**Kick-off: mecanum-wheel robot car kit with rubber-band turret**

Our dealers sell construction sets to schools and clubs. They ask for a programmable car that moves in any direction and shoots rubber bands at targets. Children from about ten build it from pin-and-beam parts, then reuse those parts. We plan 5,000 kits a year.

**It must fit**
- The 8 mm construction grid: pin holes 4.9 mm, cross axles 4.75 mm across.
- The micro:bit controller, 51.6 × 42 × 1.6 mm, with edge contacts at 1.27 mm. It lifts out without tools and wears our range's cat face.
- One 18650 cell, 3.7 V, 18.4 × 65 mm, the only supply on board. Put in backwards, it must do no harm.

**Driving**
- Forwards, sideways and turning on the spot, indoors, at 0.2 m/s or more on a full cell.
- Up a 10° ramp, with at least 10 mm clear under the chassis.
- A child will hold a wheel fast with the motor on, or twist it by hand. Neither may do damage.

**Shooting**
- Five bands, each pulling 3 N, released one at a time on command, no more than 1 s apart.
- Elevation adjustable under program control from 10° or lower to at least 30°.

**Size and handling**
- Ready to run, within 230 mm long, 170 mm wide and 210 mm high at any turret elevation, and no more than 650 g.
- It is picked up by its frame, often with a jerk. Allow twice its weight.

**Building and mending**
- Fingers and one screwdriver. Drive units and wheels may come assembled.
- Dealers swap a worn wheel or drive at the counter, so nothing that wears may be glued in.

The designer's answer:

**What the brief asks of the drives**

At 650 g, a 10° ramp takes 0.65 × 9.81 × sin 10° = 1.1 N, or 0.009 N·m at each of four 32 mm wheels. A jerked lift is 2 × 0.65 × 9.81 = 13 N. Full floor grip on a quarter of the weight gives only 1.6 N × 32 mm = 0.05 N·m, so the hard load on a gearbox is a child's hand. The bands pull 5 × 3 = 15 N between hook and release, all inside the turret. Elevation therefore carries only the turret's own weight.

**Choices that set the layout**

| Question | Taken | Alternative | Why it loses |
|---|---|---|---|
| Aiming sideways | the car turns on the spot | slewing turret | turned 90°, the hook reaches 89 mm from the pivot; half the allowed width is 85 |
| Rollers per wheel | nine | six | each must cover ±30°, so its ends shrink to about 3.7 mm diameter round a 2 mm pin |
| Band release | worm and gear | gear straight on the servo | 15 N × 12 mm = 0.18 N·m to hold; the servo stalls at 0.038 on the cell |

**Packing four drives between the wheels**

The motors stand in pairs, 24.1 mm apart, with their tails toward the middle. At 96 mm wheelbase the lugs leave 24 mm between front and rear, and the leads rise there. Two lower frames carry the motors. Four lengthwise keel beams flank them, two deck beams and four short motor beams lie across, and two upper frames extend the ends. Double-bent tie beams join the levels. The beams end 43.9 mm from the centre line and the wheels start at 47.5, so 3.6 mm stays free.

The turret pivots 112 mm up and 64 mm behind the middle. At 5° the barrel ends just behind the controller, its underside about 115 mm high, against ear tips at 110.

**A wheel that stays round**

Nine rollers, 26 mm long and 12 mm thick, lie at 45° on a 26 mm radius. Their 9.1 mm ends still reach about 32.0 mm, so the handover is nearly level. Each turns on a 2 mm steel pin trapped between two hub halves. The halves of one wheel are alike, so each hand needs one mould.

**From can motor to wheel**

An N20 can motor runs at 13,000 rpm at 4.8 V. Four stages, 3.5 × 3.2 × 3.2 × 3.6 = 129, bring that to 100 rpm. On the cell we count on 75 rpm, 0.03 N·m running and 0.15 stalled. The ramp needs 0.009.

An acetal spring ring has two noses, which sit in two of the twelve notches inside the output gear. It should slip at 0.29 N·m new and 0.22 once the nylon has taken up damp. Both lie above the stall, so a driven wheel that is held stalls its motor, and a resettable fuse on each motor has to cut the current.

That fuse holds 0.2 A and trips at 0.4. One for 0.35 A would trip only at 0.7 A, just what a stalled motor draws on the cell, so up to 0.7 × 3.7 = 2.6 W could go on heating a small can in an ABS case. On a nearly empty cell, at 3.0 V, the motor's 5.3 Ω and about 1.5 Ω in fuse and bridge still pass 3.0/6.8 = 0.44 A. The fuse stands against the can, and at 40 °C I expect it to trip at about 0.34 A and hold 0.17. That hold is worth the 0.03 N·m running; the ramp takes about 0.09 A, with 0.05 allowed for idling.

**Holding 15 N and letting go 3**

Bands run from a notched hook to the top five gaps of a 24-tooth gear. One worm turn moves one tooth and frees one band: 360/460 = 0.78 s. The worm's lead angle is 7.1°, so its thread holds by itself from a friction of about 0.12, and its thrust collar adds to that. Bands are hooked on by hand, so the servo only lets out. I estimate 0.005 N·m greased and 0.012 dry, against 0.013 rated.

The hook sits on two axles, because one would turn in its round holes. The upper axle takes 15 × (18.3 + 8)/8 = 49 N. Between the cheek beams that bends it with up to 24.5 N × 14 mm, about 50 MPa; acetal yields near 65, but creep under bands left hooked is to be worked out.

**Raising the barrel**

A positioning servo between the tower's frames works the turret's tail through a 24 mm crank and a 48 mm link. The leverage is 2.0 to 2.5 over 5° to 35°. Even 60 g acting 50 mm from the pivot needs 0.03 N·m; the drive is rated 0.08 at the turret.

**Board, cell and leads**

The 78 × 57 mm driver board slides under two lips of a tray and takes two screws. The cell lies across it; the controller stands in an edge socket at the front. With everything stalled, the motors draw 4 × 0.7 A and the servos 1.2 × 3.7/4.8 = 0.9 A, together 3.7 A before lamps. The supply fuse is 4 A and the holder is good for 5 A. Motor leads pass under the tray to the board's rear edge. The release servo's lead has a slack loop for elevation.

**Pieces, materials, processes**

At 5,000 kits most shapes are needed by the ten thousand, so the plastic is moulded. Beams are cored from both faces round a 1.5 mm web, which keeps walls near 1 mm and needs no slides.

| Pieces | Material | Process |
|---|---|---|
| Frames, beams, bushes, pivot connectors | ABS | injection moulded; slides for frame side holes, bushes and connectors |
| Pins, cross axles, turret bearings | acetal | injection moulded |
| Hub halves, drums, motor cases and covers, tray | ABS | injection moulded |
| Rollers | TPE on PP | overmoulded |
| First and third gears, band gear, clutch ring, output hub | acetal | injection moulded |
| Motor pinion, second and output gears, worm | PA6 | injection moulded |
| Controller sleeve | silicone | compression moulded |
| Driver board | FR4 | four-layer board |
| Can motors, servos, steel pins, screws, fuses, cell, holder, connectors, switches, controller | – | bought |

**Building and mending**

Motors and wheels are assembled first. Then come lower frames, motors, deck with upper frames, ties, tray and board, elevation servo, tower, turret, axles, wheels, plugs, cell and controller. A wheel pulls off its axle. A motor comes out once the wheels, the tie beams and the whole deck are off; its case has three screws.

**Check against the brief**

| Target | Verdict |
|---|---|
| Grid, controller, cell | met: 4.9 mm holes, 4.75 mm axles, a 51.8 mm slot with contacts at 1.27, an 18.7 mm bay for the cell, a cat sleeve; pulling the controller out by hand is to be tested |
| Reversed cell harmless | polarity guard on the board; to be tested |
| 0.2 m/s | 7.85 rad/s × 32 mm = 0.25 m/s calculated; to be tested |
| All directions, 10° ramp | torque met, 0.03 N·m against 0.009; grip to be tested |
| 10 mm clearance | met, 12 mm |
| Wheel held or twisted | clutch and fuse; to be tested, on a full and on a nearly empty cell |
| Five bands, singly, within 1 s | 0.78 s calculated; to be tested |
| 10° or lower to 30° | met, 5° to 35° |
| 230 × 170 × 210 mm | met, 208 × 153 × 186 at the worst elevations |
| 650 g | 500 to 550 g estimated; to be weighed |
| Lift at twice the weight | about 17 MPa in a keel beam and 8 in a tie beam, where ABS yields near 40; pins to be tested |
| Fingers and one screwdriver | pins about 15 N in, 25 N out; to be tested |
| Wearing parts replaceable | no glue: met; a wheel pulls off, but a drive needs the deck off, so that swap at the counter is to be tested |
| 5,000 a year | processes suit it; 43 moulded shapes, not costed |

Weak spots still open:
- There are no encoders, so driving speed is open loop and a shot is timed. As the cell runs down the error adds up over five shots, so the worm needs a switch that counts its turns.
- The release servo has almost no margin if the worm runs dry; a stronger one must go in, unless the grease proves to last.

- On a 4.8 V supply the motor stalls at 0.20 N·m, close under the damp clutch's 0.22; such a supply calls for a stiffer clutch ring.
- The tray's rear pegs need about 45 N each, a hard push for a child, and must be made thinner.
- The elevation servo is pinned at one end only, so a jammed turret pries at its two pins; a hold-down at the other end, which only rests on the frame, has to be added.

- On a nearly empty cell a stalled motor draws only a tenth more than its cold fuse's trip current, so the can may first have to warm the fuse, with 0.44² × 5.3 = 1.0 W. How hot can and case get by then is to be worked out.

design.py (build123d, millimetres) builds the pieces and their assembly, and ends with product, the parts list, where each made piece names the folder of its shop programs. Its other words: bodies: what moves as one, the first standing still; joins: how the copies of a body hold; joints: a tree, each at 0 in the pose drawn; loops: pins that close a linkage; couples: gears, screws, belts and cables; rolls: how it runs on the floor; cables: drawn only; order: each copy with the way it comes from, and how far; show: about six seconds of the product at work; along: threaded on before the wire is fixed; yearly: how many are made in a year; spec: the ratings, loads, sizes and flows of such a product; drives: what moves each axis; tools: tool points with their payload. Part 1 of 3:

FILE: design.py
"""Mecanum wheel kit car with a rubber-band turret, built from pin-and-beam parts."""

import functools
import math

from build123d import *


# ---- The building system
GRID = 8
THICK, WIDE = 7.9, 7.8  # a beam, along and across its holes; the width leaves a rim that ABS fills
HOLE, SINK_D, SINK = 4.9, 6.3, 0.85  # pin hole and its counterbores
RECESS, POCKET, TUBE_D, WEB = 5.9, 5.6, 6.9, 1.5  # a beam's sunk faces, and the pockets between its holes
DRAFT, FULL_DRAFT = 0.6, 1.2
FRAME_LONG, FRAME_SHORT = 3 * GRID, 2 * GRID  # from a frame's middle to its corner holes
PIN_D, SMOOTH_D, PIN_BORE = 4.98, 4.7, 3.0  # slit friction pins spring 0.08 in a hole's waist, smooth pins have 0.2 of play
COLLAR_D, COLLAR, SLIT, SLIT_DEEP = 5.75, 0.75, 1.2, 6.6
SHANK_D, RIDGE = 4.8, 1.6  # where a long pin isn't slit it is free in the hole but for two friction ridges, so it springs oval
LIP_D, LIP_WIDE, LIP_RAMP, LIP_BACK = 5.25, 2.4, 27, 45  # a low bead bends each half 0.2 (1.3 % strain): about 15 N in, 25 N out
AXLE_D, AXLE_ARM = 4.75, 1.84  # cross axle: 0.15 free in a pin hole
SOCKET_D, SOCKET_FREE, SOCKET_ARM = 4.67, 4.85, 1.88  # a cross hole is 0.08 tight over one arm and free over the other, so its wall springs oval (9 to 18 MPa)
BUSH_D, BUSH_WAIST, HALF_BUSH_D, HALF_BUSH_WAIST = 7.4, 6.7, 7, 5.8
POST_LONG, EYE_WIDE = 12, 7.6  # pivot connector: from its hole to its foot, and along its hole, which leaves the turret 0.4 of end play
BAND_TEETH, BAND_FACE, BAND_TIP = 24, 3.8, 12.7  # module 1
WORM_LONG, WORM_PITCH_R, WORM_TIP, WORM_ROOT, WORM_PLAY = 16, 4, 4.9, 3.1, 0.45
THRUST_D, THRUST_LONG = 6, 0.3  # the worm's end collars
BAND_RELIEF = 0.5  # room round the band gear's teeth where they pass the rear bearing
HOOK_RAMP, BAND_SEAT, BAND_SEAT_D = 20, 35, 1.8  # the slope of the hook's back; the bands' notch, in degrees above its nose, and its width

# ---- Wheels
WHEEL_R, WHEEL_WIDE, TRACK, WHEELBASE = 32, 29, 124, 96
ROLLERS, ROLLER_AT, ROLLER_ANGLE = 9, 26, 45
ROLLER_LONG, ROLLER_END_D, ROLLER_DISH = 26, 9.1, 0.8
CORE_D, CORE_NOSE, CORE_NOSE_D = 5.8, 0.25, 4.2
ROLLER_PIN_D, ROLLER_PIN_LONG, ROLLER_BORE = 2, 30, 2.2
PIN_END_PLAY, PIN_PINCH, PIN_FLARE = 0.4, 0.04, 0.35  # a roller pin's pockets: spare length, grip across the pin, lead-in a side
SEAT = ROLLER_LONG / 2 + CORE_NOSE + 0.15  # from a roller's middle to the flange
RAMP_ANGLE, RAMP_AT = 30, 8.6  # the flange's slope beside a roller, and its distance from the roller's middle
FLANGE, SEAT_WALL, TOOTH_TIP = 1.6, 2.8, 5.9
TOOTH_BLEND, BAY_BLEND, DIMPLE_BLEND = 2, 1.2, 1  # the flange's zigzag is rounded at its tips, in its valleys and toward its face
SCALLOP = [(28.4, 11), (30.2, 18), (30.4, 24), (29.2, 30)]  # the rim over one roller: radius, degrees
BEVEL_FROM, BEVEL = 10.5, 2.4  # the rim falls away toward the wheel's face
DRUM_R, DRUM_WALL, DRUM_LONG, HUB_WALL, BOSS_D = 19.4, 1.2, 25, 1.5, 7.8
HUB_SCREW_AT, HUB_PEGS, HUB_PEG_D = 11.5, (14, -9), 2.5
SCREW_D, SCREW_LONG, PILOT = 2.6, 8, 2

# ---- Gear motor: z is the output's axis
CASE_HALF, CASE_TAIL, CASE_WIDE, CASE_SPLIT, SHOULDER, CASE_WALL = 11.95, 27.95, 23.9, 14.4, 15.9, 1.2
LUG_AT, LUG_HOLES = 4 * GRID, (3.95, 11.95)
GRIP_PITCH, GRIP_LONG, GRIP_D, CASE_EDGE = 5.8, 6.8, 1.1, 0.5  # the three grooves on the nose; the blend round the inner face
JOURNAL_D, JOURNAL_LONG, SLEEVE_D, SOCKET_DEEP = 6.8, 2, 7.7, 11
JOURNAL_SPREAD = AXLE_D - SOCKET_D  # an axle spreads the journal round its socket, so the output hub's are moulded that much smaller
FINE, COARSE, PINION, SHIFT = 0.4, 0.5, 10, 0.3  # modules, teeth of every pinion, their profile shift
FIRST, SECOND, THIRD, OUTPUT = 35, 32, 32, 36  # teeth of the wheels: 129 to 1 in all
PINION_BACKLASH, WHEEL_BACKLASH = 0.02, 0.09
BORE_PLAY, MESH_CLOSER = 0.1, 0.05  # the axes stand closer than the pitch circles, as the tooth force takes up the play in the bores
LAYER_OUT, LAYER_3, LAYER_2, LAYER_1 = (10.8, 16.4), (16.7, 18.7), (19, 20.3), (20.6, 21.8)
THRUST_PLAY, THIRD_FOOT, GEAR_ROOF = 0.05, 11.1, 21.9  # play under each gear's hub; the third gear's lower end; the cover's bosses over the gears
WEB_FROM, WEB_TO, WEB_SUNK = 1.9, 5.2, 0.4  # the sunk web of a compound gear, which hides its gate
GEAR_PIN_D, GEAR_PIN_LONG, GEAR_PIN_FOOT, GEAR_PIN_PLAY = 1.5, 15.8, 7.2, 0.2  # needle rollers, never longer than their size, between two blind holes
CAN_D, CAN_FLATS, CAN_FOOT, CAN_FACE, CAN_BOSS_D, CAN_WAY = 12, 10, 1.4, 16.4, 3.8, 50  # N20 size
CAN_RIBS, CAN_CRUSH, CAN_SHOULDER, RIB = (-50, 0, 55, 115), 0.02, 0.8, 1.2  # the cover's ribs round the can's front end, in degrees from its outer flat
CAN_SHAFT, SHAFT_FLAT, PINION_FACE, TAG_X, TAG_END, TAG_THICK = 1, 0.15, 1.7, 1.2, 6.8, 0.3
FUSE_WIDE, FUSE_THICK, FUSE_LONG = 1.6, 0.7, 3.2  # 1206
# The greased clutch slips above the motor's stall: at 0.29 N m when new, and at 0.22 once its nylon drum has taken up the air's damp
CLUTCH_R, CLUTCH_NOTCHES, NOTCH_DEEP, NOTCH_ANGLE, NOSE_PRELOAD = 8, 12, 0.4, 40, 0.03
RING_R, RING_WALL, RING_FOOT, RING_HIGH, NOSE_WIDE = 6.2, 1.7, 3, 6.3, 1.9
CUP_R, CUP_TOP, SKIRT_R, OUTPUT_HUB_R, RIM_R = 6.6, 9.8, 9.3, 5.1, 7  # inside and top of the hub's cup; the output gear's skirt, its hub, and the inside of its rim
CASE_SCREWS, CASE_BOSS, CASE_SCREW_D, CASE_SCREW_LONG = [(-9, 9), (-9, -9), (25, 9)], 7, 1.7, 6
LEAD_D, LEAD_Z = 0.9, 13.7

# ---- Electronics
BOARD_WIDE, BOARD_LONG, BOARD_THICK, BOARD_Y = 78, 57, 1.6, -7.5
BOARD_CORNER, SCREW_HOLE_D, PIN_HOLE_D = 2, 3, 4.8
TRAY_WIDE, TRAY_LONG, TRAY_HIGH, TRAY_FLOOR, TRAY_LEDGE, TRAY_GAP = 85.6, 64, 4.9, 1.0, 2.2, 36
TRAY_LIP_AT, TRAY_LIP_WIDE, TRAY_LIP, TRAY_LIP_THICK = 25, 6, 1.2, 0.9  # lips 0.2 over the board's front edge
PEG_X, PEG_Y, PEG_LONG, PEG_SLIT = 4 * GRID, 2 * GRID, THICK, 7
PEG_D = HOLE + 0.02  # at the hole's waist; the pegs are stiffer than pins and less tight, so a thumb seats each
# Places on the board, from its middle
SOCKET_AT, HOLDER_AT, RESET_AT = (0, -21), (0, 2), (-30.4, -15)
SERVO_HEADER_AT, IO_HEADER_AT, SWITCH_AT, USB_AT = (-15, 17.5), (15, 17.5), (-32.5, 16), (36.2, 16.7)
MOTOR_SOCKETS_AT = [(-4, 25), (4, 25), (-12, 25), (12, 25)]
SCREW_HOLES = [(x, PEG_Y - BOARD_Y) for x in (-PEG_X, PEG_X)]
PIN_HOLES = [(x, -4 * GRID - BOARD_Y) for x in (-PEG_X - 2, PEG_X + 2)]
HEADER_PITCH, HEADER_WAYS, EDGE_PITCH, EDGE_WAYS = 2.54, 8, 1.27, 40
SOCKET_WIDE, SOCKET_DEEP_Y, SOCKET_HIGH, SOCKET_FLOOR = 55.2, 9, 10.1, 3.4
HOLDER_WIDE, HOLDER_LONG, HOLDER_END, HOLDER_SIDE, CELL_Z = 77, 21, 19.8, 15.2, 10.2
CELL_D, CELL_LONG, BAY_D = 18.4, 65, 18.7  # 18650, and a bay for the largest of its kind
CONTACT_X, CONTACT_WIDE, CONTACT_THICK, TAIL_HOLE = 36.1, 5, 0.4, 1.6
BIT_WIDE, BIT_HIGH, BIT_THICK = 51.6, 42, 1.6  # micro:bit; heights below count from its lower edge
RINGS, RING_Z, RING_D = (-21, -11.3, 0, 11.3, 21), 5.3, 5.6
LAMP_PITCH, LAMP_Z, BUTTON_X, BUTTON_Z, BUTTON, BUTTON_HIGH = 4, 20.1, 19.55, 21, 6, 3.0
SLEEVE_WIDE, SLEEVE_FOOT, SLEEVE_TOP, SLEEVE_WALL = 54.3, 7.5, 43.2, 1.4
SLEEVE_FRONT, SLEEVE_BACK, LAMP_ROOM = 4.3, 7.5, 1.9  # from the controller's middle plane
EAR_X, EAR_D, EAR_HOLE, EAR_HIGH, EAR_THICK = 19.4, 10.3, 4.4, 7.6, 3
NOTCHES, OVAL_Z, SLEEVE_BLEND = (25, 30, 35), 33.7, 0.4

# ---- Where things stand
AXLE_Z, LOWER_Z, KEEL_Z, UPPER_Z = WHEEL_R, 2 * GRID, 5 * GRID, 6 * GRID
DECK_Z = UPPER_Z + THICK / 2
LOWER_Y, UPPER_Y, DECK_Y, TIE_X, TIE_Y = 4 * GRID, 8 * GRID, 5 * GRID, 4 * GRID, 9 * GRID
KEELS_X, MOTOR_X, COLLAR_X = (-40, -8, 8, 40), 12.05, 44
WHEEL_AXLE = 4  # modules; it stands on the floors of the motor's socket and the wheel's, and so sets the track
AXLE_FROM = MOTOR_X + CASE_WIDE - SOCKET_DEEP
AXLE_TO = AXLE_FROM + WHEEL_AXLE * GRID - 0.2
TOWER_X, PIVOT_Y, PIVOT_Z = 3 * GRID, 8 * GRID, 14 * GRID
ELEVATION, ELEVATION_RANGE = 17, (5, 35)
BARREL, GEAR_V, BEARING_U, TAIL_U, SERVO_U = 10 * GRID, 2 * GRID, 3 * GRID, -6 * GRID, -12  # u along the barrel, v above it
BANDS, BAND_PULL = 5, 3  # rubber bands from the hook's notch to the gear, newtons each; they are hooked by hand into its top five gaps
CRANK_Y, CRANK_Z, CRANK, LINK = 10 * GRID, 8 * GRID, 3 * GRID, 6 * GRID

RIGHT, LEFT, REAR, FRONT, UP, DOWN = (1, 0, 0), (-1, 0, 0), (0, 1, 0), (0, -1, 0), (0, 0, 1), (0, 0, -1)
ON_FLOOR = (Align.CENTER, Align.CENTER, Align.MIN)


def polar(radius, degrees, start=(0, 0)):
    return (start[0] + radius * math.cos(math.radians(degrees)), start[1] + radius * math.sin(math.radians(degrees)))


def slope(height, degrees=DRAFT):
    return height * math.tan(math.radians(degrees))


# The motor's three gear axes, each at its centre distance from the one it meshes with
WAY_A, WAY_B = -13, -6
PIN_A = polar(COARSE * (PINION + OUTPUT) / 2 - MESH_CLOSER, WAY_A)
PIN_B = polar(FINE * (PINION + THIRD) / 2 - MESH_CLOSER, WAY_B, PIN_A)
CAN_AT = polar(FINE * (PINION + FIRST) / 2 - MESH_CLOSER, CAN_WAY, PIN_A)


# ================================================================ shared features
def cross(across, arm, other=None):
    """Section of a cross axle or a cross hole; other: the size over the arm along y, if it differs."""
    with BuildSketch() as section:
        for size, turn in ((across, 0), (other or across, 90)):
            with BuildSketch(mode=Mode.PRIVATE) as strip:
                Circle(size / 2)
                Rectangle(size + 1, arm, rotation=turn, mode=Mode.INTERSECT)
            add(strip.sketch)
    return section.sketch


def cross_socket(deep):
    """The room of a cross hole from z = 0 up: a lead-in at its mouth, draft to its far end, and two straight lands that grip."""
    with BuildPart() as lands:
        with BuildSketch(Plane.XZ):
            Polygon((SOCKET_D / 2 + 0.3, -0.1), (SOCKET_D, -0.1), (SOCKET_D, deep + 1), (SOCKET_D / 2, deep + 1), (SOCKET_D / 2, 0.5), align=None)
        revolve(axis=Axis.Z)
        Box(2 * SOCKET_D, SOCKET_ARM + 0.7, 4 * deep, mode=Mode.INTERSECT)
    with BuildPart() as room:
        extrude(cross(SOCKET_FREE + 2 * slope(deep), SOCKET_ARM + 2 * slope(deep)), amount=deep, taper=DRAFT)
        add(lands.part, mode=Mode.SUBTRACT)
        Cone(1.9, 1.2, 0.5, align=ON_FLOOR)
    return room.part


def cored(d, deep):
    """The room of a core pin that stands on z = 0 with that diameter and widens toward its mouth."""
    with BuildPart() as room:
        Cone(d / 2, d / 2 + slope(deep), deep, align=ON_FLOOR)
    return room.part


def pin_hole(deep, outside=1, sink_d=SINK_D, waist=THICK / 2):
    """The room of a pin hole from a face at z = 0 down: a counterbore, and a drafted bore that has its size at the waist."""
    bore = lambda z: (HOLE / 2 + slope(waist + z), z)
    with BuildPart() as room:
        with BuildSketch(Plane.XZ):
            Polygon((0, -deep), bore(-deep), bore(-SINK), (sink_d / 2 - slope(SINK, FULL_DRAFT), -SINK), (sink_d / 2, 0), (sink_d / 2, outside), (0, outside), align=None)
        revolve(axis=Axis.Z)
    return room.part


def side_hole(deep=THICK, outside=1):
    """A pin hole that is cored from one side: its waist lies at the far end, where the pin's lip catches."""
    return pin_hole(deep, outside, waist=THICK - SINK)


def lips(inside):
    """The two beads under a pin's tip at z = 0: a ramp leads in, and a sloped back, just behind the hole's edge, lets go at a pull."""
    crest, edge = LIP_D / 2, HOLE / 2 + slope(THICK / 2 - SINK)
    back = lambda r: (r, 0.08 - SINK + (r - edge) / math.tan(math.radians(LIP_BACK)))
    ramp = back(crest)[1] + 0.08
    with BuildPart() as beads:
        with BuildSketch(Plane.XZ):
            Polygon(back(inside), back(crest), (crest, ramp), (crest + slope(ramp, LIP_RAMP), 0), (inside, 0), align=None)
        revolve(axis=Axis.Z)
        Box(LIP_WIDE, LIP_D + 1, GRID, mode=Mode.INTERSECT)
    return beads.part


def shank_relief(top):
    """What a long pin lacks beside its two ridges, from its collar up to the slit, where a ramp leads back to the full size."""
    with BuildPart() as room:
        with BuildSketch(Plane.XZ):
            Polygon((SHANK_D / 2, COLLAR), (LIP_D / 2, COLLAR), (LIP_D / 2, top + SLIT), (SHANK_D / 2, top), align=None)
        revolve(axis=Axis.Z)
        Box(RIDGE, LIP_D + 1, 4 * top, mode=Mode.SUBTRACT)
    return room.part


@functools.cache
def pin_end(modules=1, d=PIN_D):
    """One end of a snap pin, along z from the middle of its collar: hollow, slit, with a lip on each half."""
    tip = modules * GRID - 0.1
    bore = lambda z: (PIN_BORE / 2 - slope(tip - z), z)
    with BuildPart() as end:
        with BuildSketch(Plane.XZ):
            Polygon(bore(0), (COLLAR_D / 2, 0), (COLLAR_D / 2, COLLAR), (d / 2, COLLAR), (d / 2, tip - 0.35), (d / 2 - 0.35, tip), bore(tip), align=None)
        revolve(axis=Axis.Z)
        if modules > 1:
            add(shank_relief(tip - SLIT_DEEP + SLIT), mode=Mode.SUBTRACT)
        with Locations((0, 0, tip)):
            add(lips(d / 2 - 0.5))
        with BuildSketch(Plane.YZ):
            with Locations((0, tip)):
                SlotOverall(2 * SLIT_DEEP, SLIT, rotation=90)
        extrude(amount=LIP_D, both=True, mode=Mode.SUBTRACT)
    return end.part


def teeth(module, count, shift=0.0, tip=None, backlash=0.05, depth=1.3):
    """Outline of a 20 degree involute gear with a tooth on +x; under the base circle the flanks are radial."""
    pressure = math.radians(20)
    pitch, base = module * count / 2, module * count / 2 * math.cos(pressure)
    tip, root = tip or pitch + module * (1 + shift), pitch - module * (depth - shift)
    involute = lambda angle: math.tan(angle) - angle
    thickness = module * (math.pi / 2 + 2 * shift * math.tan(pressure)) - backlash
    half = lambda r: math.degrees(thickness / (2 * pitch) + involute(pressure) - involute(math.acos(min(base / r, 1))))
    radii = (base, (base + tip) / 2, tip)
    with BuildLine() as tooth:
        for side in (-1, 1):
            Line(polar(root, side * half(base)), polar(base, side * half(base)))
            ThreePointArc(*[polar(r, side * half(r)) for r in radii])
        Line(polar(tip, -half(tip)), polar(tip, half(tip)))
        Line(polar(root, half(base)), polar(root, 360 / count - half(base)))
    return Face(Wire([edge.rotate(Axis.Z, k * 360 / count) for k in range(count) for edge in tooth.edges()]))


# ================================================================ beams and frames
def bar(a, b, width, round_ends=True):
    """A strip of that width from hole a to hole b."""
    way = Vector(b) - Vector(a)
    with BuildSketch() as strip:
        with Locations(Location((Vector(a) + Vector(b)) / 2, math.degrees(math.atan2(way.Y, way.X)))):
            SlotCenterToCenter(way.length, width) if round_ends else Rectangle(way.length, width)
    return strip.sketch


def beam(corners, holes, crosses=(), slots=(), outline=None, pocket=None):
    """A beam along its corners, parted at z = 0: holes in sunk faces, cored from both faces between them. A shaped one has its own outline and a further pocket."""
    spots = [*holes, *crosses]
    legs = list(zip(corners, corners[1:]))
    with BuildPart() as part:
        with BuildSketch():
            add(outline or [bar(a, b, WIDE) for a, b in legs])
        extrude(amount=THICK / 2, taper=DRAFT)
        if pocket:
            with BuildSketch(Plane.XY.offset(THICK / 2)):
                add(pocket)
            extrude(amount=(WEB - THICK) / 2, taper=FULL_DRAFT, mode=Mode.SUBTRACT)
        with BuildSketch(Plane.XY.offset(THICK / 2)):
            add([bar(a, b, RECESS) for a, b in legs])
        extrude(amount=-SINK, taper=FULL_DRAFT, mode=Mode.SUBTRACT)
        with BuildSketch(Plane.XY.offset(THICK / 2 - SINK)):
            add([bar(a, b, POCKET, round_ends=False) for a, b in legs])
            with Locations(*spots):
                Circle(TUBE_D / 2, mode=Mode.SUBTRACT)
            for a, b in slots:
                add(bar(a, b, TUBE_D), mode=Mode.SUBTRACT)
        extrude(amount=SINK - (THICK - WEB) / 2, taper=FULL_DRAFT, mode=Mode.SUBTRACT)
        with BuildSketch():
            with Locations(*holes):
                Circle(HOLE / 2)
            for spot in crosses:
                add(cross(SOCKET_D, SOCKET_ARM, SOCKET_FREE).moved(Location(spot)))
            for a, b in slots:
                add(bar(a, b, HOLE))
        extrude(amount=THICK / 2, taper=-DRAFT, mode=Mode.SUBTRACT)
        mirror(about=Plane.XY)
    return part.part


def row(count, start=(0, 0), way=(1, 0)):
    return [(start[0] + k * GRID * way[0], start[1] + k * GRID * way[1]) for k in range(count)]


def straight_beam(count):
    holes = row(count)
    return beam([holes[0], holes[-1]], holes)


def make_keel_beam():
    return straight_beam(13)


def make_deck_beam():
    return straight_beam(11)


def make_barrel_beam():
    return straight_beam(9)


def make_tail_beam():
    return straight_beam(7)


def make_link_beam():
    """The elevation's link: its last hole is a cross hole."""
    holes = row(LINK // GRID + 1)
    return beam([holes[0], holes[-1]], holes[:-1], crosses=holes[-1:])


def make_motor_beam():
    return straight_beam(5)


def make_cheek_beam():
    """L beam 3 by 5, its corner at the origin."""
    long, short = row(5), row(3, way=(0, 1))
    return beam([long[-1], (0, 0), short[-1]], long + short[1:])


def make_crank_beam():
    """The elevation's crank: its last hole is a cross hole."""
    holes = row(CRANK // GRID + 1)
    return beam([holes[0], holes[-1]], holes[:-1], crosses=holes[-1:])


def make_hook_beam():
    """Hook 2 by 4, its corner at the origin, with two cross holes at the end of its long arm.
    The bands lie in a notch high on its nose, and its back is a ramp that lifts a loosed band over the top."""
    holes, nose, half = row(3, (GRID, 0)), (0, GRID), WIDE / 2
    crest = polar(half, 180 + HOOK_RAMP, nose)
    heel = (crest[0] + slope(crest[1] + half, HOOK_RAMP), -half)
    with BuildSketch() as outline:
        with BuildLine():
            Polyline((holes[-1][0], half), (half, half), (half, GRID))
            ThreePointArc((half, GRID), (0, GRID + half), crest)
            FilletPolyline(crest, heel, (holes[-1][0], -half), radius=half / 2)
            ThreePointArc((holes[-1][0], -half), (holes[-1][0] + half, 0), (holes[-1][0], half))
        make_face()
        with Locations(polar(half + 0.1, 90 + BAND_SEAT, nose)):
            Circle(BAND_SEAT_D / 2, mode=Mode.SUBTRACT)
    with BuildSketch() as pocket:
        Polygon((1.2, -2.7), (3.9, -2.7), (3.9, 1.2), (2.7, 2.4), (2.7, 9.9), (0.2, 10.4), (-2.3, 6.9), align=None)
        fillet(pocket.vertices(), 0.8)
    return beam([holes[0], holes[-1]], holes[:1], crosses=holes[1:], outline=outline.sketch, pocket=pocket.sketch)


def make_stay_beam():
    """L beam 2 by 4, with pin holes only."""
    long, short = row(4), row(2, way=(0, 1))
    return beam([long[-1], (0, 0), short[-1]], long + short[1:])


def make_tie_beam():
    """Double-bent beam: three holes down from the origin, a slotted leg at 45 degrees, seven holes along x."""
    upright, level = row(3, way=(0, -1)), row(7, (2 * GRID, -4 * GRID))
    slot = (polar(GRID, -45, upright[-1]), polar(GRID, 135, level[0]))
    return beam([upright[0], upright[-1], level[0], level[-1]], upright + level[:-1], crosses=level[-1:], slots=[slot])


def frame_side_holes():
    """For each side of a frame, the planes on its outer face from which three holes go in."""
    along = lambda way, out, step: [Plane(Vector(way) * (out + THICK / 2) + Vector(way).cross(Vector(UP)) * k * step, z_dir=way) for k in (-1, 0, 1)]
    return {way: along(way, FRAME_LONG, GRID) if way[0] else along(way, FRAME_SHORT, 2 * GRID) for way in (RIGHT, LEFT, REAR, FRONT)}


def make_frame():
    """Open frame 5 by 7, parted at z = 0."""
    with BuildPart() as frame:
        with BuildSketch():
            RectangleRounded(2 * FRAME_LONG + THICK, 2 * FRAME_SHORT + THICK, WIDE / 2)
        extrude(amount=THICK / 2, taper=DRAFT)
        with BuildSketch():  # the window steps back at each side hole, where a pin's lip catches
            Rectangle(2 * FRAME_LONG - THICK, 2 * FRAME_SHORT - THICK)
            Rectangle(2 * (FRAME_LONG - THICK / 2 + SINK), 2 * GRID + SINK_D)
            with GridLocations(2 * GRID, 0, 3, 1):
                Rectangle(SINK_D, 2 * (FRAME_SHORT - THICK / 2 + SINK))
        extrude(amount=THICK / 2, taper=-DRAFT, mode=Mode.SUBTRACT)
        with Locations((0, 0, THICK / 2)):
            with GridLocations(2 * GRID, 2 * FRAME_SHORT, 4, 2):
                add(pin_hole(THICK), mode=Mode.SUBTRACT)
        mirror(about=Plane.XY)
        with Locations(*[plane for side in frame_side_holes().values() for plane in side]):
            add(side_hole(), mode=Mode.SUBTRACT)
    return frame.part


# ================================================================ pins, axles, bushes, connectors
def snap_pin(modules, d):
    with BuildPart() as pin:
        add(pin_end(modules, d))
        add(pin_end(1, d), rotation=(180, 0, 0))
    return pin.part


def make_friction_pin():
    return snap_pin(1, PIN_D)


def make_long_pin():
    return snap_pin(2, PIN_D)


def make_smooth_pin():
    return snap_pin(1, SMOOTH_D)


def cross_axle(modules):
    """Cross axle about its middle, with a lead-in at both ends."""
    with BuildPart() as axle:
        Cylinder(AXLE_D / 2, modules * GRID - 0.2)
        chamfer(axle.edges().filter_by(GeomType.CIRCLE), 0.4)
        extrude(cross(AXLE_D + 1, AXLE_ARM), amount=modules * GRID, both=True, mode=Mode.INTERSECT)
    return axle.part


def make_crank_axle():
    return cross_axle(2)


def make_turret_axle():
    return cross_axle(5)


def make_wheel_axle():
    return cross_axle(WHEEL_AXLE)


def make_worm_axle():
    return cross_axle(7)


def make_axle_pin():
    """Two modules of snap pin above z = 0, one of cross axle below."""
    with BuildPart() as pin:
        add(cross_axle(2))
        split(bisect_by=Plane.XY, keep=Keep.BOTTOM)
        add(pin_end(2))
        Cylinder(PIN_BORE / 2, 2, align=ON_FLOOR)
    return pin.part


def bush(long, d, waist):
    flange = 1.0
    with BuildPart() as part:
        with BuildSketch(Plane.XZ) as profile:
            Rectangle(d / 2, long, align=(Align.MIN, Align.CENTER))
            chamfer(profile.vertices().group_by(Axis.X)[-1], 0.15)
            with Locations((waist / 2, 0)):
                RectangleRounded(4, long - 2 * flange, 0.9, align=(Align.MIN, Align.CENTER), mode=Mode.SUBTRACT)
        revolve(axis=Axis.Z)
        with Locations(Plane.XY.offset(-long / 2), Plane((0, 0, long / 2), RIGHT, DOWN)):
            add(cross_socket(long / 2), mode=Mode.SUBTRACT)
    return part.part


def make_bush():
    return bush(THICK, BUSH_D, BUSH_WAIST)


def make_half_bush():
    return bush(THICK / 2, HALF_BUSH_D, HALF_BUSH_WAIST)


def make_pivot_connector():
    """A flanged eye about z, on a shank along -y with a cross hole."""
    with BuildPart() as connector:
        with Locations(Plane((0, -POST_LONG + 0.05, 0), RIGHT, REAR)):
            Cylinder(TUBE_D / 2 - 0.05, POST_LONG - 1, align=ON_FLOOR)
        Cylinder(HALF_BUSH_D / 2, EYE_WIDE)
        with Locations((0, 0, EYE_WIDE / 2 - 0.7), (0, 0, 0.7 - EYE_WIDE / 2)):
            Cylinder(WIDE / 2, 1.4)
        with Locations(Plane.XY.offset(EYE_WIDE / 2), Plane((0, 0, -EYE_WIDE / 2), RIGHT, DOWN)):
            add(pin_hole(EYE_WIDE, sink_d=RECESS, waist=EYE_WIDE / 2), mode=Mode.SUBTRACT)
        with Locations(Plane((0, -POST_LONG + 0.05, 0), RIGHT, REAR)):
            add(cross_socket(GRID), mode=Mode.SUBTRACT)
    return connector.part


def make_front_bearing():
    """A pin hole along x between two snap pins along z."""
    with BuildPart() as bearing:
        Cylinder(COLLAR_D / 2, GRID)
        with BuildSketch(Plane.YZ):
            Circle(WIDE / 2)
        extrude(amount=THICK / 2, both=True, taper=DRAFT)
        with Locations(Plane.XY.offset(GRID / 2), Plane((0, 0, -GRID / 2), RIGHT, DOWN)):
            add(pin_end())
        with Locations(Plane((THICK / 2, 0, 0), z_dir=RIGHT), Plane((-THICK / 2, 0, 0), z_dir=LEFT)):
            add(pin_hole(THICK, sink_d=RECESS), mode=Mode.SUBTRACT)
    return bearing.part


def worm_bore():
    """Half of the rear bearing's bore. It has no counterbore, so that the worm's thrust is taken close to the axle."""
    mouth = HOLE / 2 + slope(THICK / 2)
    with BuildPart() as room:
        with BuildSketch(Plane.XZ):
            Polygon((0, 0), (HOLE / 2, 0), (mouth, THICK / 2 - 0.15), (mouth + 0.1, THICK / 2), (0, THICK / 2), align=None)
        revolve(axis=Axis.Z)
    return room.part


def make_rear_bearing():
    """A three-module block along y with a bore in the middle and two snap pins on each face. All four edges are relieved for the band gear, so it fits either way round."""
    with BuildPart() as bearing:
        with BuildSketch(Plane.YZ):
            Rectangle(4 * GRID, THICK)
        extrude(amount=WIDE / 2, both=True, taper=DRAFT)
        with BuildSketch():
            SlotCenterToCenter(2 * GRID, WIDE, rotation=90)
        extrude(amount=THICK, both=True, mode=Mode.INTERSECT)
        with BuildSketch(Plane.XZ):
            with GridLocations(2 * GEAR_V, 2 * GRID, 2, 2):
                Circle(BAND_TIP + BAND_RELIEF)
        extrude(amount=BAND_FACE / 2 + BAND_RELIEF, both=True, mode=Mode.SUBTRACT)
        with GridLocations(0, 2 * GRID, 1, 2):
            Cylinder(COLLAR_D / 2, GRID)
            with Locations(Plane.XY.offset(GRID / 2), Plane((0, 0, -GRID / 2), RIGHT, DOWN)):
                add(pin_end())
            with Locations(Plane.XY, Plane(Vector(), RIGHT, DOWN)):
                add(cored(PIN_BORE - 2 * slope(1.5 * GRID) - 0.1, GRID / 2), mode=Mode.SUBTRACT)
        with Locations(Plane.XY, Plane(Vector(), RIGHT, DOWN)):
            add(worm_bore(), mode=Mode.SUBTRACT)
    return bearing.part


def make_band_gear():
    """24 teeth of module 1, with four pin holes round a cross hole."""
    with BuildPart() as gear:
        extrude(teeth(1, BAND_TEETH, tip=BAND_TIP, backlash=0.15, depth=1.25), amount=BAND_FACE / 2)
        with Locations((0, 0, WEB / 2)):
            Cylinder(9.5, BAND_FACE, align=ON_FLOOR, mode=Mode.SUBTRACT)
        with BuildSketch():
            with GridLocations(GRID, GRID, 2, 2):
                Circle(TUBE_D / 2)
            Circle(HALF_BUSH_D / 2)
        extrude(amount=3)
        Cylinder(3.3, THICK / 2 - 0.05, align=ON_FLOOR)
        with GridLocations(GRID, GRID, 2, 2):
            Hole(HOLE / 2)
        with Locations(Plane((0, 0, THICK / 2 - 0.05), RIGHT, DOWN)):
            add(cross_socket(THICK / 2 - 0.05), mode=Mode.SUBTRACT)
        mirror(about=Plane.XY)
    return gear.part


def make_worm():
    """Single start, module 1, right-handed; a groove lies on +x half a module behind its middle."""
    lead, start = math.pi, -GRID / 2 - 2 * math.pi
    width = lambda r: lead / 4 + WORM_PLAY / 2 + slope(r - WORM_PITCH_R, 20)
    out = WORM_TIP + 0.2
    with BuildPart() as turn:
        with BuildSketch(Plane.XZ):
            Polygon((WORM_ROOT, -width(WORM_ROOT)), (out, -width(out)), (out, width(out)), (WORM_ROOT, width(WORM_ROOT)), align=None)
        with BuildLine():
            Helix(lead, lead, WORM_PITCH_R)
        sweep(is_frenet=True)
    with BuildPart() as worm:
        with Locations(Rot(0, 0, 45)):
            Cylinder(WORM_TIP, WORM_LONG - 2 * THRUST_LONG)
        chamfer(worm.edges().filter_by(GeomType.CIRCLE), 1.1)
        for k in range(7):
            with Locations((0, 0, start + k * lead)):
                add(turn.part, mode=Mode.SUBTRACT)
        Cylinder(THRUST_D / 2, WORM_LONG)
        with Locations(Plane.XY.offset(-WORM_LONG / 2), Plane((0, 0, WORM_LONG / 2), RIGHT, DOWN)):
            add(cross_socket(WORM_LONG / 2), mode=Mode.SUBTRACT)
    return worm.part


# ================================================================ wheels
def roller_bays(hand, seat_more=0.0, ramp_more=0.0, cap=WHEEL_WIDE / 2 - FLANGE):
    """The nine V-shaped rooms of the rollers in a hub half, blended into one another; with more, grown by that much."""
    seat = lambda z: ((SEAT + seat_more) - z * math.cos(math.radians(ROLLER_ANGLE))) / math.sin(math.radians(ROLLER_ANGLE))
    ramp = lambda z: (z * math.cos(math.radians(RAMP_ANGLE)) - RAMP_AT - ramp_more) / math.sin(math.radians(RAMP_ANGLE))
    with BuildPart() as bays:
        with BuildSketch(Plane.YZ.offset(DRUM_R - 6)) as vee:
            Polygon(*[(hand * t, z) for t, z in ((ramp(3), 3), (seat(3), 3), (seat(cap), cap), (ramp(cap), cap))][::hand], align=None)
            fillet(vee.vertices().group_by(Axis.Y)[-1], BAY_BLEND)
        bay = extrude(amount=WHEEL_R - DRUM_R + 9, mode=Mode.PRIVATE)
        with PolarLocations(0, ROLLERS):
            add(bay)
        Cylinder(WHEEL_R + 1, 2 * WHEEL_WIDE, rotation=(0, 0, hand * 10), mode=Mode.INTERSECT)
        Cylinder(DRUM_R - 1, 2 * WHEEL_WIDE, rotation=(0, 0, hand * 19), mode=Mode.SUBTRACT)
        fillet([e for e in bays.edges().filter_by(GeomType.LINE) if 0.05 < abs(e.tangent_at().Z) < 0.5], TOOTH_BLEND)
    return bays.part


def boss_hollow(more=0.0):
    """A hub's centre boss is cored out under the floor of its socket."""
    deep, radius = TRACK / 2 - AXLE_TO - HUB_WALL + more, BOSS_D / 2 - HUB_WALL + more
    with BuildPart() as room:
        Cone(radius + slope(deep, FULL_DRAFT), radius, deep, align=ON_FLOOR)
    return room.part


def hub_half(hand):
    """Half of a wheel's hub, from the wheel's middle plane up. Two alike, face to face, trap the roller pins."""
    face, pitch, cup = WHEEL_WIDE / 2, 360 / ROLLERS, DRUM_R - DRUM_WALL - 0.03
    lean, boss = math.radians(ROLLER_ANGLE), TRACK / 2 - AXLE_TO + GRID - 0.2
    on_pin = lambda along, above: (hand * (along * math.sin(lean) - above * math.cos(lean)), along * math.cos(lean) + above * math.sin(lean))
    with BuildPart() as dimples:  # the flange is corrugated: its outside follows its inside
        with Locations((0, 0, 5)):
            Cylinder(WHEEL_R, face, align=ON_FLOOR)
            Cone(DRUM_R + 3.5, DRUM_R + 0.5, face, align=ON_FLOOR, mode=Mode.SUBTRACT)
        add(roller_bays(hand, SEAT_WALL, FLANGE + 0.3, face + 0.5), mode=Mode.SUBTRACT)
    with BuildPart() as pocket:  # open along the wheel's axis; it pinches a pin's end, so that the rollers stand in one half while the other goes on
        end, side = (ROLLER_PIN_LONG + PIN_END_PLAY) / 2, ROLLER_PIN_D / 2 + 0.02
        jaw, jaw_z = (ROLLER_PIN_D - PIN_PINCH) / 2, on_pin(SEAT + 0.8, 0)[1]
        with BuildSketch(Plane.XZ):
            with Locations((ROLLER_AT, 0)):
                Trapezoid(2 * (jaw + slope(jaw_z, FULL_DRAFT)), face, 90 - FULL_DRAFT, align=(Align.CENTER, Align.MIN))
        extrude(amount=WHEEL_R, both=True)
        with BuildSketch(Plane((ROLLER_AT, *on_pin(0, -0.7)), RIGHT, (0, *on_pin(0, -1)))):  # the flare of its mouth
            Polygon(*[(x, -hand * along) for x, along in ((-jaw - PIN_FLARE - 0.1, SEAT - 0.1), (jaw + PIN_FLARE + 0.1, SEAT - 0.1), (jaw - 0.1, SEAT + PIN_FLARE + 0.1), (0.1 - jaw, SEAT + PIN_FLARE + 0.1))][::-hand], align=None)
        extrude(amount=5)
        with BuildSketch(Plane.YZ.offset(ROLLER_AT)):
            Polygon(*[on_pin(SEAT - 1, side), (on_pin(end, -side)[0] + hand * slope(4.5, 8), 5.5), on_pin(end, -side), on_pin(end, side)][::hand], align=None)
        extrude(amount=4 * side, both=True, mode=Mode.INTERSECT)
    with BuildPart() as hub:
        for z, less in ((TOOTH_TIP, 0), (BEVEL_FROM, 0.15), (face, BEVEL)):
            with BuildSketch(Plane.XY.offset(z)) as rim:
                Polygon(*[polar(r - less, hand * (a + k * pitch)) for k in range(ROLLERS) for r, a in SCALLOP][::hand], align=None)
                fillet(rim.vertices(), 2)
        loft(ruled=True)
        add(dimples.part, mode=Mode.SUBTRACT)
        add(roller_bays(hand), mode=Mode.SUBTRACT)
        fillet([e for e in hub.edges().group_by(Axis.Z)[-1] if min(math.hypot(v.X, v.Y) for v in e.vertices()) < DRUM_R + 3], DIMPLE_BLEND)
        Cone(DRUM_R + 0.05 + slope(DRUM_LONG / 2, FULL_DRAFT), DRUM_R + 0.05, DRUM_LONG / 2 + 0.05, align=ON_FLOOR, mode=Mode.SUBTRACT)  # the drum's groove
        Cone(cup - slope(face - 1, FULL_DRAFT), cup, face - 1, align=ON_FLOOR)
        with PolarLocations(0, ROLLERS):
            add(pocket.part, mode=Mode.SUBTRACT)
        with Locations((0, 0, HUB_WALL)):
            Cone(cup - HUB_WALL - slope(face, FULL_DRAFT), cup - HUB_WALL, face, align=ON_FLOOR, mode=Mode.SUBTRACT)
        # Centre boss, spokes and screw bosses
        Cone(BOSS_D / 2 + slope(boss, FULL_DRAFT), BOSS_D / 2, boss, align=ON_FLOOR)
        with BuildSketch(Plane.XY.offset(1)):
            Rectangle(2 * cup - HUB_WALL, 1.1)
            Rectangle(2 * cup - HUB_WALL, 1.1, rotation=45)
        extrude(amount=4.5, taper=DRAFT)
        add(boss_hollow(), mode=Mode.SUBTRACT)
        with PolarLocations(HUB_SCREW_AT, 2, 45):
            Cone(SCREW_D + slope(GRID, FULL_DRAFT), SCREW_D, GRID - 1, align=ON_FLOOR)
            add(cored(PILOT, GRID - 1), mode=Mode.SUBTRACT)
        with PolarLocations(HUB_SCREW_AT, 2, -45):
            Hole(SCREW_D / 2 + 0.1)
        with Locations(*[(0, -y) for y in HUB_PEGS]):
            Hole(HUB_PEG_D / 2 + 0.05)
        with Locations(*[(0, y, -HUB_WALL) for y in HUB_PEGS]):
            Cylinder(HUB_PEG_D / 2, HUB_WALL, align=ON_FLOOR)
        chamfer(hub.edges().group_by(Axis.Z)[0], 0.3)
        with Locations(Plane((0, 0, boss), RIGHT, DOWN)):  # blind: the wheel is pushed on until the axle meets its floor
            add(cross_socket(GRID - 0.2), mode=Mode.SUBTRACT)
    return hub.part


def make_right_hub_half():
    return hub_half(1)


def make_left_hub_half():
    return hub_half(-1)


def make_hub_drum():
    """The black tube under the rollers, which centres both halves of a hub."""
    end, bore = DRUM_LONG / 2, DRUM_R - DRUM_WALL
    with BuildPart() as drum:
        with BuildSketch(Plane.XZ):
            Polygon((bore - slope(end, FULL_DRAFT), 0), (DRUM_R + slope(end, FULL_DRAFT), 0), (DRUM_R, end), (bore + 0.3, end), (bore, end - 0.3), align=None)
            mirror(about=Plane.XZ)
        revolve(axis=Axis.Z)
    return drum.part


def core_profile():
    """Half outline of a roller core: drafted from a collar that keys the tread."""
    end, r = ROLLER_LONG / 2 - ROLLER_DISH, CORE_D / 2
    return [(r + 0.5, 0), (r + 0.5, 0.6), (r + slope(end), 0.8), (r, end)]


def make_roller_core():
    end = ROLLER_LONG / 2
    with BuildPart() as core:
        with BuildSketch(Plane.XZ):
            Polygon((ROLLER_BORE / 2, 0), *core_profile(), (CORE_NOSE_D / 2, end - ROLLER_DISH), (CORE_NOSE_D / 2, end + CORE_NOSE), (ROLLER_BORE / 2 + 0.3, end + CORE_NOSE), (ROLLER_BORE / 2 + slope(end), end), align=None)
            mirror(about=Plane.XZ)
        revolve(axis=Axis.Z)
    return core.part


def make_roller_tread():
    """A barrel whose outline, lying at 45 degrees, keeps the wheel round."""
    end = ROLLER_LONG / 2
    half = [*core_profile()[1:], (CORE_D / 2 + 0.4, end - ROLLER_DISH), (CORE_D / 2 + 0.6, end)]
    inside = [(r, -z) for r, z in reversed(half)] + half
    with BuildPart() as tread:
        with BuildSketch(Plane.XZ) as profile:
            with BuildLine():
                ThreePointArc((ROLLER_END_D / 2, -end), (WHEEL_R - ROLLER_AT, 0), (ROLLER_END_D / 2, end))
                Polyline((ROLLER_END_D / 2, -end), *inside, (ROLLER_END_D / 2, end))
            make_face()
            fillet(profile.vertices().group_by(Axis.X)[-1], 0.2)
        revolve(axis=Axis.Z)
    return tread.part


# ================================================================ gear motor
def case_outline(inset=0.0, round_nose=False):
    half, tail = CASE_HALF - inset, CASE_TAIL - inset
    with BuildSketch() as outline:
        with Locations((0 if round_nose else -half, 0)):
            Rectangle(tail if round_nose else tail + half, 2 * half, align=(Align.MIN, Align.CENTER))
        fillet([v for v in outline.vertices() if v.X], 1.6 if inset else 1)
        if round_nose:
            Circle(half)
    return outline.sketch


def can_outline(more=0.0):
    with BuildSketch() as outline:
        Circle(CAN_D / 2 + more)
        Rectangle(CAN_FLATS + 2 * more, 2 * CAN_D, mode=Mode.INTERSECT)
    return outline.sketch


def lug_holes(side):
    """The planes on the case's top (1) or bottom (-1) from which the pin holes go into its lug."""
    return [Plane((LUG_AT, side * CASE_HALF, z), z_dir=(0, side, 0)) for z in LUG_HOLES]


def lead_notch():
    """Open to the case's rim, so that the can drops in with its leads and plug on; its jaws grip the two leads and the cover shuts it."""
    jaw, foot = LEAD_D - 0.08, LEAD_Z - LEAD_D / 2 - 0.05
    with BuildPart() as room:
        with BuildSketch(Plane.YZ.offset(CASE_TAIL - 2 * CASE_WALL)):
            side = [(jaw, foot), (jaw + 0.02, CASE_SPLIT - 0.3), (jaw + 0.3, CASE_SPLIT), (jaw + 0.3, CASE_SPLIT + 1)]
            Polygon(*side, *[(-y, z) for y, z in reversed(side)], align=None)
        extrude(amount=3 * CASE_WALL)
    return room.part


def make_motor_case():
    """The tub that holds the can motor and the gear pins, with a pinned lug at top and bottom."""
    down = Plane((0, 0, CASE_SPLIT), RIGHT, DOWN)
    floor, lug_wide = Plane.XY.offset(CASE_WALL - 0.2), THICK - SINK
    can = Location(CAN_AT, CAN_WAY)
    with BuildPart() as stay:  # a rib on the second gear's post bears on the can up to its front end, opposite the cover's ribs
        with BuildSketch(floor):
            add(bar(PIN_B, CAN_AT, RIB + 0.3, round_ends=False))
        extrude(amount=CAN_FACE - 0.2 - floor.origin.Z, taper=DRAFT)
        extrude(can_outline(-CAN_CRUSH).moved(can), amount=CAN_FACE, mode=Mode.SUBTRACT)
        with BuildSketch(Plane.XY.offset(CAN_FACE - 0.7)):
            add(can_outline(-CAN_CRUSH - 0.05).moved(can))
        extrude(amount=0.7, taper=-30, mode=Mode.SUBTRACT)
    with BuildPart() as case:
        with BuildSketch(down):
            add(case_outline())
            with Locations(*[(LUG_AT - 1, side * (CASE_HALF - lug_wide / 2)) for side in (-1, 1)]):
                Rectangle(WIDE + 2, lug_wide)
        extrude(amount=CASE_SPLIT, taper=DRAFT)
        fillet(case.edges().group_by(Axis.Z)[0], CASE_EDGE)
        with BuildSketch(Plane.XY.offset(CASE_SPLIT)):
            with Locations(*[(LUG_AT, side * (CASE_HALF - lug_wide / 2)) for side in (-1, 1)]):
                Rectangle(WIDE, lug_wide)
        extrude(amount=SHOULDER - CASE_SPLIT)
        with BuildSketch(down):
            add(case_outline(CASE_WALL))
        extrude(amount=CASE_SPLIT - CASE_WALL, taper=DRAFT, mode=Mode.SUBTRACT)
        with BuildSketch(floor):  # cradle of the can motor
            add(can_outline(1.1).moved(can))
        extrude(amount=8, taper=DRAFT)
        with BuildSketch(Plane.XY.offset(CAN_FOOT)):
            add(can_outline(0.02).moved(can))
        extrude(amount=8, taper=-DRAFT, mode=Mode.SUBTRACT)
        with Locations(CAN_AT):
            Hole(CAN_BOSS_D / 2 + 0.2)
        with BuildSketch(Plane.XY.offset(CASE_WALL)):  # a way for its tags, fuse and leads
            add(bar((CAN_AT[0] + 0.5, 0.4), (CASE_TAIL - 2.5, 0.4), 6.2, round_ends=False))
        extrude(amount=9, taper=-DRAFT, mode=Mode.SUBTRACT)
        add(stay.part)
        with Locations(floor):
            Cylinder(JOURNAL_D / 2 + 1.2, JOURNAL_LONG - floor.origin.Z, align=ON_FLOOR)
            with Locations(*CASE_SCREWS):
                Cone(2.75, 2.75 - slope(CASE_BOSS), CASE_BOSS - floor.origin.Z, align=ON_FLOOR)
            for spot, top in ((PIN_A, THIRD_FOOT - THRUST_PLAY), (PIN_B, LAYER_3[0] - THRUST_PLAY)):
                with Locations(spot):
                    Cone(1.7 + slope(top), 1.7, top - floor.origin.Z, align=ON_FLOOR)
        for spot, top in ((PIN_A, THIRD_FOOT - THRUST_PLAY), (PIN_B, LAYER_3[0] - THRUST_PLAY)):
            with Locations((*spot, top)):
                CounterSinkHole(GEAR_PIN_D / 2 - 0.011, GEAR_PIN_D / 2 + 0.15, top - GEAR_PIN_FOOT, 60)
        Hole((JOURNAL_D + BORE_PLAY) / 2)
        with Locations(*CASE_SCREWS):
            Cone(1.75 + slope(CASE_BOSS), 1.75, CASE_BOSS - 1.5, align=ON_FLOOR, mode=Mode.SUBTRACT)
            Cylinder(CASE_SCREW_D / 2 + 0.1, CASE_BOSS, align=ON_FLOOR, mode=Mode.SUBTRACT)
        with Locations(*lug_holes(1), *lug_holes(-1)):
            add(side_hole(), mode=Mode.SUBTRACT)
        add(lead_notch(), mode=Mode.SUBTRACT)
        with BuildSketch():
            with Locations((-CASE_HALF, 0)):
                with GridLocations(0, GRIP_PITCH, 1, 3):
                    Circle(GRIP_D / 2)
        extrude(amount=GRIP_LONG, taper=DRAFT, mode=Mode.SUBTRACT)
    return case.part


def can_seat():
    """The cover's seat for the can's front end: ribs that centre it beside the gear pins' bores, with shoulders that hold it down."""
    top, can = CASE_WIDE - CASE_WALL + 0.2, Location(CAN_AT, CAN_WAY)
    with BuildPart() as seat:
        with BuildSketch(Plane.XY.offset(top)):
            for turn in CAN_RIBS:
                add(bar(polar(3, CAN_WAY + turn, CAN_AT), polar(CAN_D / 2 + (2.5 if turn > 90 else 5), CAN_WAY + turn, CAN_AT), RIB, round_ends=False))
            add(can_outline(-CAN_SHOULDER).moved(can), mode=Mode.SUBTRACT)
            add(case_outline(CASE_WALL / 2), mode=Mode.INTERSECT)
        extrude(amount=CASE_SPLIT - top, taper=DRAFT)
        for z, more, lean in ((CAN_FACE, -CAN_CRUSH, DRAFT), (CASE_SPLIT + 0.7, -0.05, 30)):
            with BuildSketch(Plane.XY.offset(z)):
                add(can_outline(more).moved(can))
            extrude(amount=CASE_SPLIT - 0.1 - z, taper=-lean, mode=Mode.SUBTRACT)
    return seat.part

def make_motor_cover():
    """Gear cover: a flange, a round-nosed hood, three screw posts that locate it in the tub's corners."""
    top = CASE_WIDE - CASE_WALL
    with BuildPart() as cover:
        with BuildSketch(Plane.XY.offset(CASE_SPLIT)):
            add(case_outline())
        extrude(amount=SHOULDER - CASE_SPLIT)
        with BuildSketch(Plane.XY.offset(SHOULDER)):
            add(case_outline(round_nose=True))
        extrude(amount=CASE_WIDE - SHOULDER, taper=DRAFT)
        with BuildSketch(Plane.XY.offset(CASE_SPLIT)):
            add(case_outline(CASE_WALL, round_nose=True))
            with Locations(CASE_SCREWS[-1]):
                RectangleRounded(3.8, 3.8, 1.5, mode=Mode.SUBTRACT)
                with Locations((1, 1)):
                    Rectangle(5.8, 5.8, mode=Mode.SUBTRACT)
        extrude(amount=top - CASE_SPLIT, taper=DRAFT, mode=Mode.SUBTRACT)
        with Locations(*[(*spot, CASE_BOSS) for spot in CASE_SCREWS]):
            Cone(1.7 - slope(CASE_SPLIT - CASE_BOSS), 1.7, CASE_SPLIT - CASE_BOSS + 0.5, align=ON_FLOOR)
            Cylinder(0.38 * CASE_SCREW_D, CASE_SCREW_LONG - 0.5, align=ON_FLOOR, mode=Mode.SUBTRACT)
        add(can_seat())
        with Locations(*[(*polar(RIM_R + 0.6, turn), LAYER_OUT[1] + 0.1) for turn in (100, 260)]):  # two fingers keep the output gear on its hub
            Cone(0.8, 0.8 + slope(top - LAYER_OUT[1], FULL_DRAFT), top - LAYER_OUT[1], align=ON_FLOOR)
        with Locations((0, 0, GEAR_ROOF)):
            Cylinder(JOURNAL_D / 2 + 1.2, 1, align=ON_FLOOR)
            with Locations(PIN_A, PIN_B):
                Cylinder(1.7, 1, align=ON_FLOOR)
        with BuildSketch(Plane.XY.offset(top)):  # the second gear's upper thrust face, clear of the first gear
            with Locations(Location(PIN_B, WAY_B)):
                Circle(WEB_FROM)
                Circle(GEAR_PIN_D / 2 + 0.2, mode=Mode.SUBTRACT)
                Rectangle(2 * WEB_FROM, 4 * WEB_FROM, align=(Align.MAX, Align.CENTER), mode=Mode.SUBTRACT)
        extrude(amount=LAYER_2[1] + 0.1 - top)
        with Locations(*[Plane((*spot, GEAR_ROOF), RIGHT, DOWN) for spot in (PIN_A, PIN_B)]):
            CounterSinkHole(GEAR_PIN_D / 2 + 0.01, GEAR_PIN_D / 2 + 0.17, GEAR_PIN_FOOT + GEAR_PIN_LONG + GEAR_PIN_PLAY - GEAR_ROOF, 90)
        Hole((JOURNAL_D + BORE_PLAY) / 2, depth=2 * CASE_WIDE)
    return cover.part


def sunk_web(top, inside=WEB_FROM, outside=WEB_TO, deep=WEB_SUNK):
    """The ring that is sunk into a gear's upper face."""
    with BuildPart() as room:
        with BuildSketch(Plane.XY.offset(top)):
            Circle(outside)
            Circle(inside, mode=Mode.SUBTRACT)
        extrude(amount=-deep, taper=FULL_DRAFT)
    return room.part


def compound_gear(wheel, wheel_layer, module, pinion_from):
    """A wheel with its pinion under it, at its height in the case."""
    with BuildPart() as gear:
        with BuildSketch(Plane.XY.offset(wheel_layer[0])):
            add(teeth(FINE, wheel, -SHIFT, backlash=WHEEL_BACKLASH))
        extrude(amount=wheel_layer[1] - wheel_layer[0])
        with BuildSketch(Plane.XY.offset(pinion_from)):
            add(teeth(module, PINION, SHIFT, backlash=PINION_BACKLASH))
        extrude(amount=wheel_layer[0] - pinion_from)
        add(sunk_web(wheel_layer[1]), mode=Mode.SUBTRACT)
        Hole((GEAR_PIN_D + BORE_PLAY) / 2, depth=CASE_WIDE)
    return gear.part


def make_first_gear():
    return compound_gear(FIRST, LAYER_1, FINE, LAYER_3[1] + THRUST_PLAY)


def make_second_gear():
    return compound_gear(SECOND, LAYER_2, FINE, LAYER_3[0])


def make_third_gear():
    return compound_gear(THIRD, LAYER_3, COARSE, THIRD_FOOT)


def shaft_end(more=0.0):
    """Section of the can motor's shaft where it has its flat."""
    with BuildSketch() as section:
        Circle(CAN_SHAFT / 2 + more)
        with Locations((CAN_SHAFT - SHAFT_FLAT + more, 0)):
            Rectangle(CAN_SHAFT, CAN_SHAFT, mode=Mode.SUBTRACT)
    return section.sketch


def make_motor_pinion():
    """The shaft's flat drives it; the flat's shoulder and the cover keep it in its place."""
    with BuildPart() as pinion:
        with BuildSketch(Plane.XY.offset(LAYER_1[0] - 0.1)):
            add(teeth(FINE, PINION, SHIFT, backlash=PINION_BACKLASH))
            add(shaft_end(-0.006), mode=Mode.SUBTRACT)
        extrude(amount=PINION_FACE)
    return pinion.part


def detent(tip):
    """Outline of a clutch nose, or of its notch, that reaches out to that radius on +x."""
    land, half = 0.3, NOSE_WIDE / 2
    side = [(tip, land), (tip - slope(half - land, NOTCH_ANGLE), half), (0, half)]
    with BuildSketch() as outline:
        Polygon(*side, *[(x, -y) for x, y in reversed(side)], align=None)
    return outline.sketch


def sleeve_radius(z):
    """The output hub's sleeve tapers from its flange to its shoulder under the cover."""
    return SLEEVE_D / 2 + slope(GEAR_ROOF - z)


def make_output_gear():
    """A gear that rides on the hub's sleeve and cup. Its skirt is the clutch's drum: the ring's noses sit in its notches."""
    foot, top = LAYER_OUT
    roof, bore = CUP_TOP + THRUST_PLAY, lambda z: (sleeve_radius(z) + BORE_PLAY / 2, z)
    with BuildPart() as gear:
        with BuildSketch(Plane.XY.offset(foot)):
            add(teeth(COARSE, OUTPUT, -SHIFT, backlash=WHEEL_BACKLASH))
        extrude(amount=top - foot)
        with Locations((0, 0, RING_FOOT)):
            Cone(SKIRT_R - slope(foot - RING_FOOT), SKIRT_R, foot - RING_FOOT, align=ON_FLOOR)
            Cone(CLUTCH_R + 0.2, CLUTCH_R - 0.1, 0.45, align=ON_FLOOR, mode=Mode.SUBTRACT)
        with BuildSketch(Plane.XY.offset(RING_FOOT)):
            Circle(CLUTCH_R)
            with PolarLocations(0, CLUTCH_NOTCHES):
                add(detent(CLUTCH_R + NOTCH_DEEP))
        extrude(amount=roof - RING_FOOT, taper=DRAFT, mode=Mode.SUBTRACT)
        add(output_web(), mode=Mode.SUBTRACT)
        with BuildSketch(Plane.XZ):
            Polygon((0, roof), bore(roof), bore(top), (0, top), align=None)
        revolve(axis=Axis.Z, mode=Mode.SUBTRACT)
    return gear.part


def output_web():
    """The output gear is cored out between its hub and its rim, and the hub's end is sunk to hide its gate."""
    foot, top = LAYER_OUT
    with BuildPart() as room:
        add(sunk_web(top, OUTPUT_HUB_R, RIM_R, top - foot - 0.2))
        add(sunk_web(top, SLEEVE_D / 4, RIM_R - 1))
    return room.part


def make_clutch_ring():
    """An open spring ring with a nose at each end. The noses slide in the hub's slots and pass the torque straight to it; overloaded either way, they bend the ring and leave the notches."""
    with BuildPart() as ring:
        with BuildSketch(Plane.XY.offset(RING_FOOT)) as outline:
            Circle(RING_R)
            Rectangle(4 * RING_R, 2 * RING_R, align=(Align.CENTER, Align.MIN), mode=Mode.SUBTRACT)
            with PolarLocations(0, 2):
                add(detent(CLUTCH_R + NOTCH_DEEP + NOSE_PRELOAD))
            Circle(RING_R - RING_WALL, mode=Mode.SUBTRACT)
            fillet(outline.vertices().group_by(Axis.Y)[0].filter_by(lambda v: RING_R - 0.5 < abs(v.X) < RING_R), 0.25)
        extrude(amount=RING_HIGH, taper=DRAFT)
    return ring.part


def make_output_hub():
    """The output shaft: a cross socket and a shouldered journal at each end, and a cup with two slots for the clutch ring's noses."""
    low, high, journal = JOURNAL_LONG + 0.1, GEAR_ROOF - 0.15, (JOURNAL_D - JOURNAL_SPREAD) / 2
    end, cup = journal - slope(low), CLUTCH_R - BORE_PLAY
    with BuildPart() as hub:
        with BuildSketch(Plane.XY.offset(RING_FOOT)):
            Circle(cup)
            Circle(CUP_R, mode=Mode.SUBTRACT)
            Rectangle(2 * CLUTCH_R, NOSE_WIDE + BORE_PLAY, mode=Mode.SUBTRACT)
        extrude(amount=CUP_TOP - RING_FOOT, taper=DRAFT)
        with BuildSketch(Plane.XZ):
            Polygon((0, 0), (end - 0.2, 0), (end, 0.2), (journal, low), (cup - 0.1, low), (cup, RING_FOOT), (sleeve_radius(RING_FOOT), RING_FOOT), (sleeve_radius(high), high),
                    (journal, high), (end, CASE_WIDE - 0.2), (end - 0.2, CASE_WIDE), (0, CASE_WIDE), align=None)
        revolve(axis=Axis.Z)
        with Locations(Plane.XY, Plane((0, 0, CASE_WIDE), RIGHT, DOWN)):
            add(cross_socket(SOCKET_DEEP), mode=Mode.SUBTRACT)
    return hub.part


def make_can_motor():
    """Brushed N20 motor at its height in the case, the two tags of its end cap bent flat."""
    with BuildPart() as motor:
        with BuildSketch(Plane.XY.offset(CAN_FOOT)):
            add(can_outline())
        extrude(amount=CAN_FACE - CAN_FOOT)
        with Locations((0, 0, CAN_FOOT - 1)):
            Cylinder(CAN_BOSS_D / 2, CAN_FACE - CAN_FOOT + 1.6, align=ON_FLOOR)
        with Locations(*[(x, -TAG_END, CAN_FOOT) for x in (-TAG_X, TAG_X)]):
            Box(1, 2.5, TAG_THICK, align=(Align.CENTER, Align.MIN, Align.MIN))
        with Locations((0, 0, CAN_FOOT)):
            Cylinder(CAN_SHAFT / 2 + 0.02, CASE_WIDE, align=ON_FLOOR, mode=Mode.SUBTRACT)
    return motor.part


def make_can_shaft():
    shoulder = LAYER_1[0] - 0.1
    with BuildPart() as shaft:
        with Locations((0, 0, CAN_FOOT + 0.1)):
            Cylinder(CAN_SHAFT / 2, shoulder - CAN_FOOT - 0.1, align=ON_FLOOR)
        with BuildSketch(Plane.XY.offset(shoulder)):
            add(shaft_end())
        extrude(amount=PINION_FACE)
    return shaft.part


def make_motor_fuse():
    """Resettable fuse in the red lead. It stands on the motor's tag, against the can, whose heat helps to trip it in a stall."""
    with BuildPart() as fuse:
        Box(FUSE_WIDE, FUSE_THICK, FUSE_LONG, align=ON_FLOOR)
    return fuse.part


# ================================================================ standard parts
def dowel(d, long):
    with BuildPart() as pin:
        Cylinder(d / 2, long, align=ON_FLOOR)
        chamfer(pin.edges().filter_by(GeomType.CIRCLE), d / 10)
    return pin.part


def make_roller_pin():
    return dowel(ROLLER_PIN_D, ROLLER_PIN_LONG)


def make_gear_pin():
    return dowel(GEAR_PIN_D, GEAR_PIN_LONG)


def tapping_screw(d, long):
    head, high = 0.95 * d, 0.83 * d
    with BuildPart() as screw:
        with BuildSketch(Plane.XZ):
            Polygon((0, -long), (0.09 * d, -long), (d / 2, 0.8 * d - long), (d / 2, 0), (head, 0), (head, 0.58 * high), (0.66 * head, high), (0, high), align=None)
        revolve(axis=Axis.Z)
        with BuildSketch(Plane.XY.offset(high / 2)):
            add(cross(d, d / 5))
        extrude(amount=high, mode=Mode.SUBTRACT)
    return screw.part


def make_screw():
    return tapping_screw(SCREW_D, SCREW_LONG)


def make_case_screw():
    return tapping_screw(CASE_SCREW_D, CASE_SCREW_LONG)


# ================================================================ turret servos
def make_elevation_servo():
    """Brick servo in the drive motors' size, its output along z, with one three-hole lug."""
    with BuildPart() as servo:
        extrude(case_outline(round_nose=True), amount=CASE_WIDE / 2, both=True)
        chamfer(servo.edges().group_by(Axis.Z)[0] + servo.edges().group_by(Axis.Z)[-1], 0.5)
        with BuildSketch(Plane.XZ.offset(CASE_HALF)):
            with Locations((LUG_AT - 1, 0)):
                RectangleRounded(WIDE + 2, CASE_WIDE - 1, 2)
        extrude(amount=-THICK)
        with Locations(*[Plane((LUG_AT, -CASE_HALF + THICK * (way > 0), z), z_dir=(0, way, 0)) for z in (-GRID, 0, GRID) for way in (-1, 1)]):
            add(pin_hole(THICK), mode=Mode.SUBTRACT)
        Hole(JOURNAL_D / 2 + 0.05)
    return servo.part
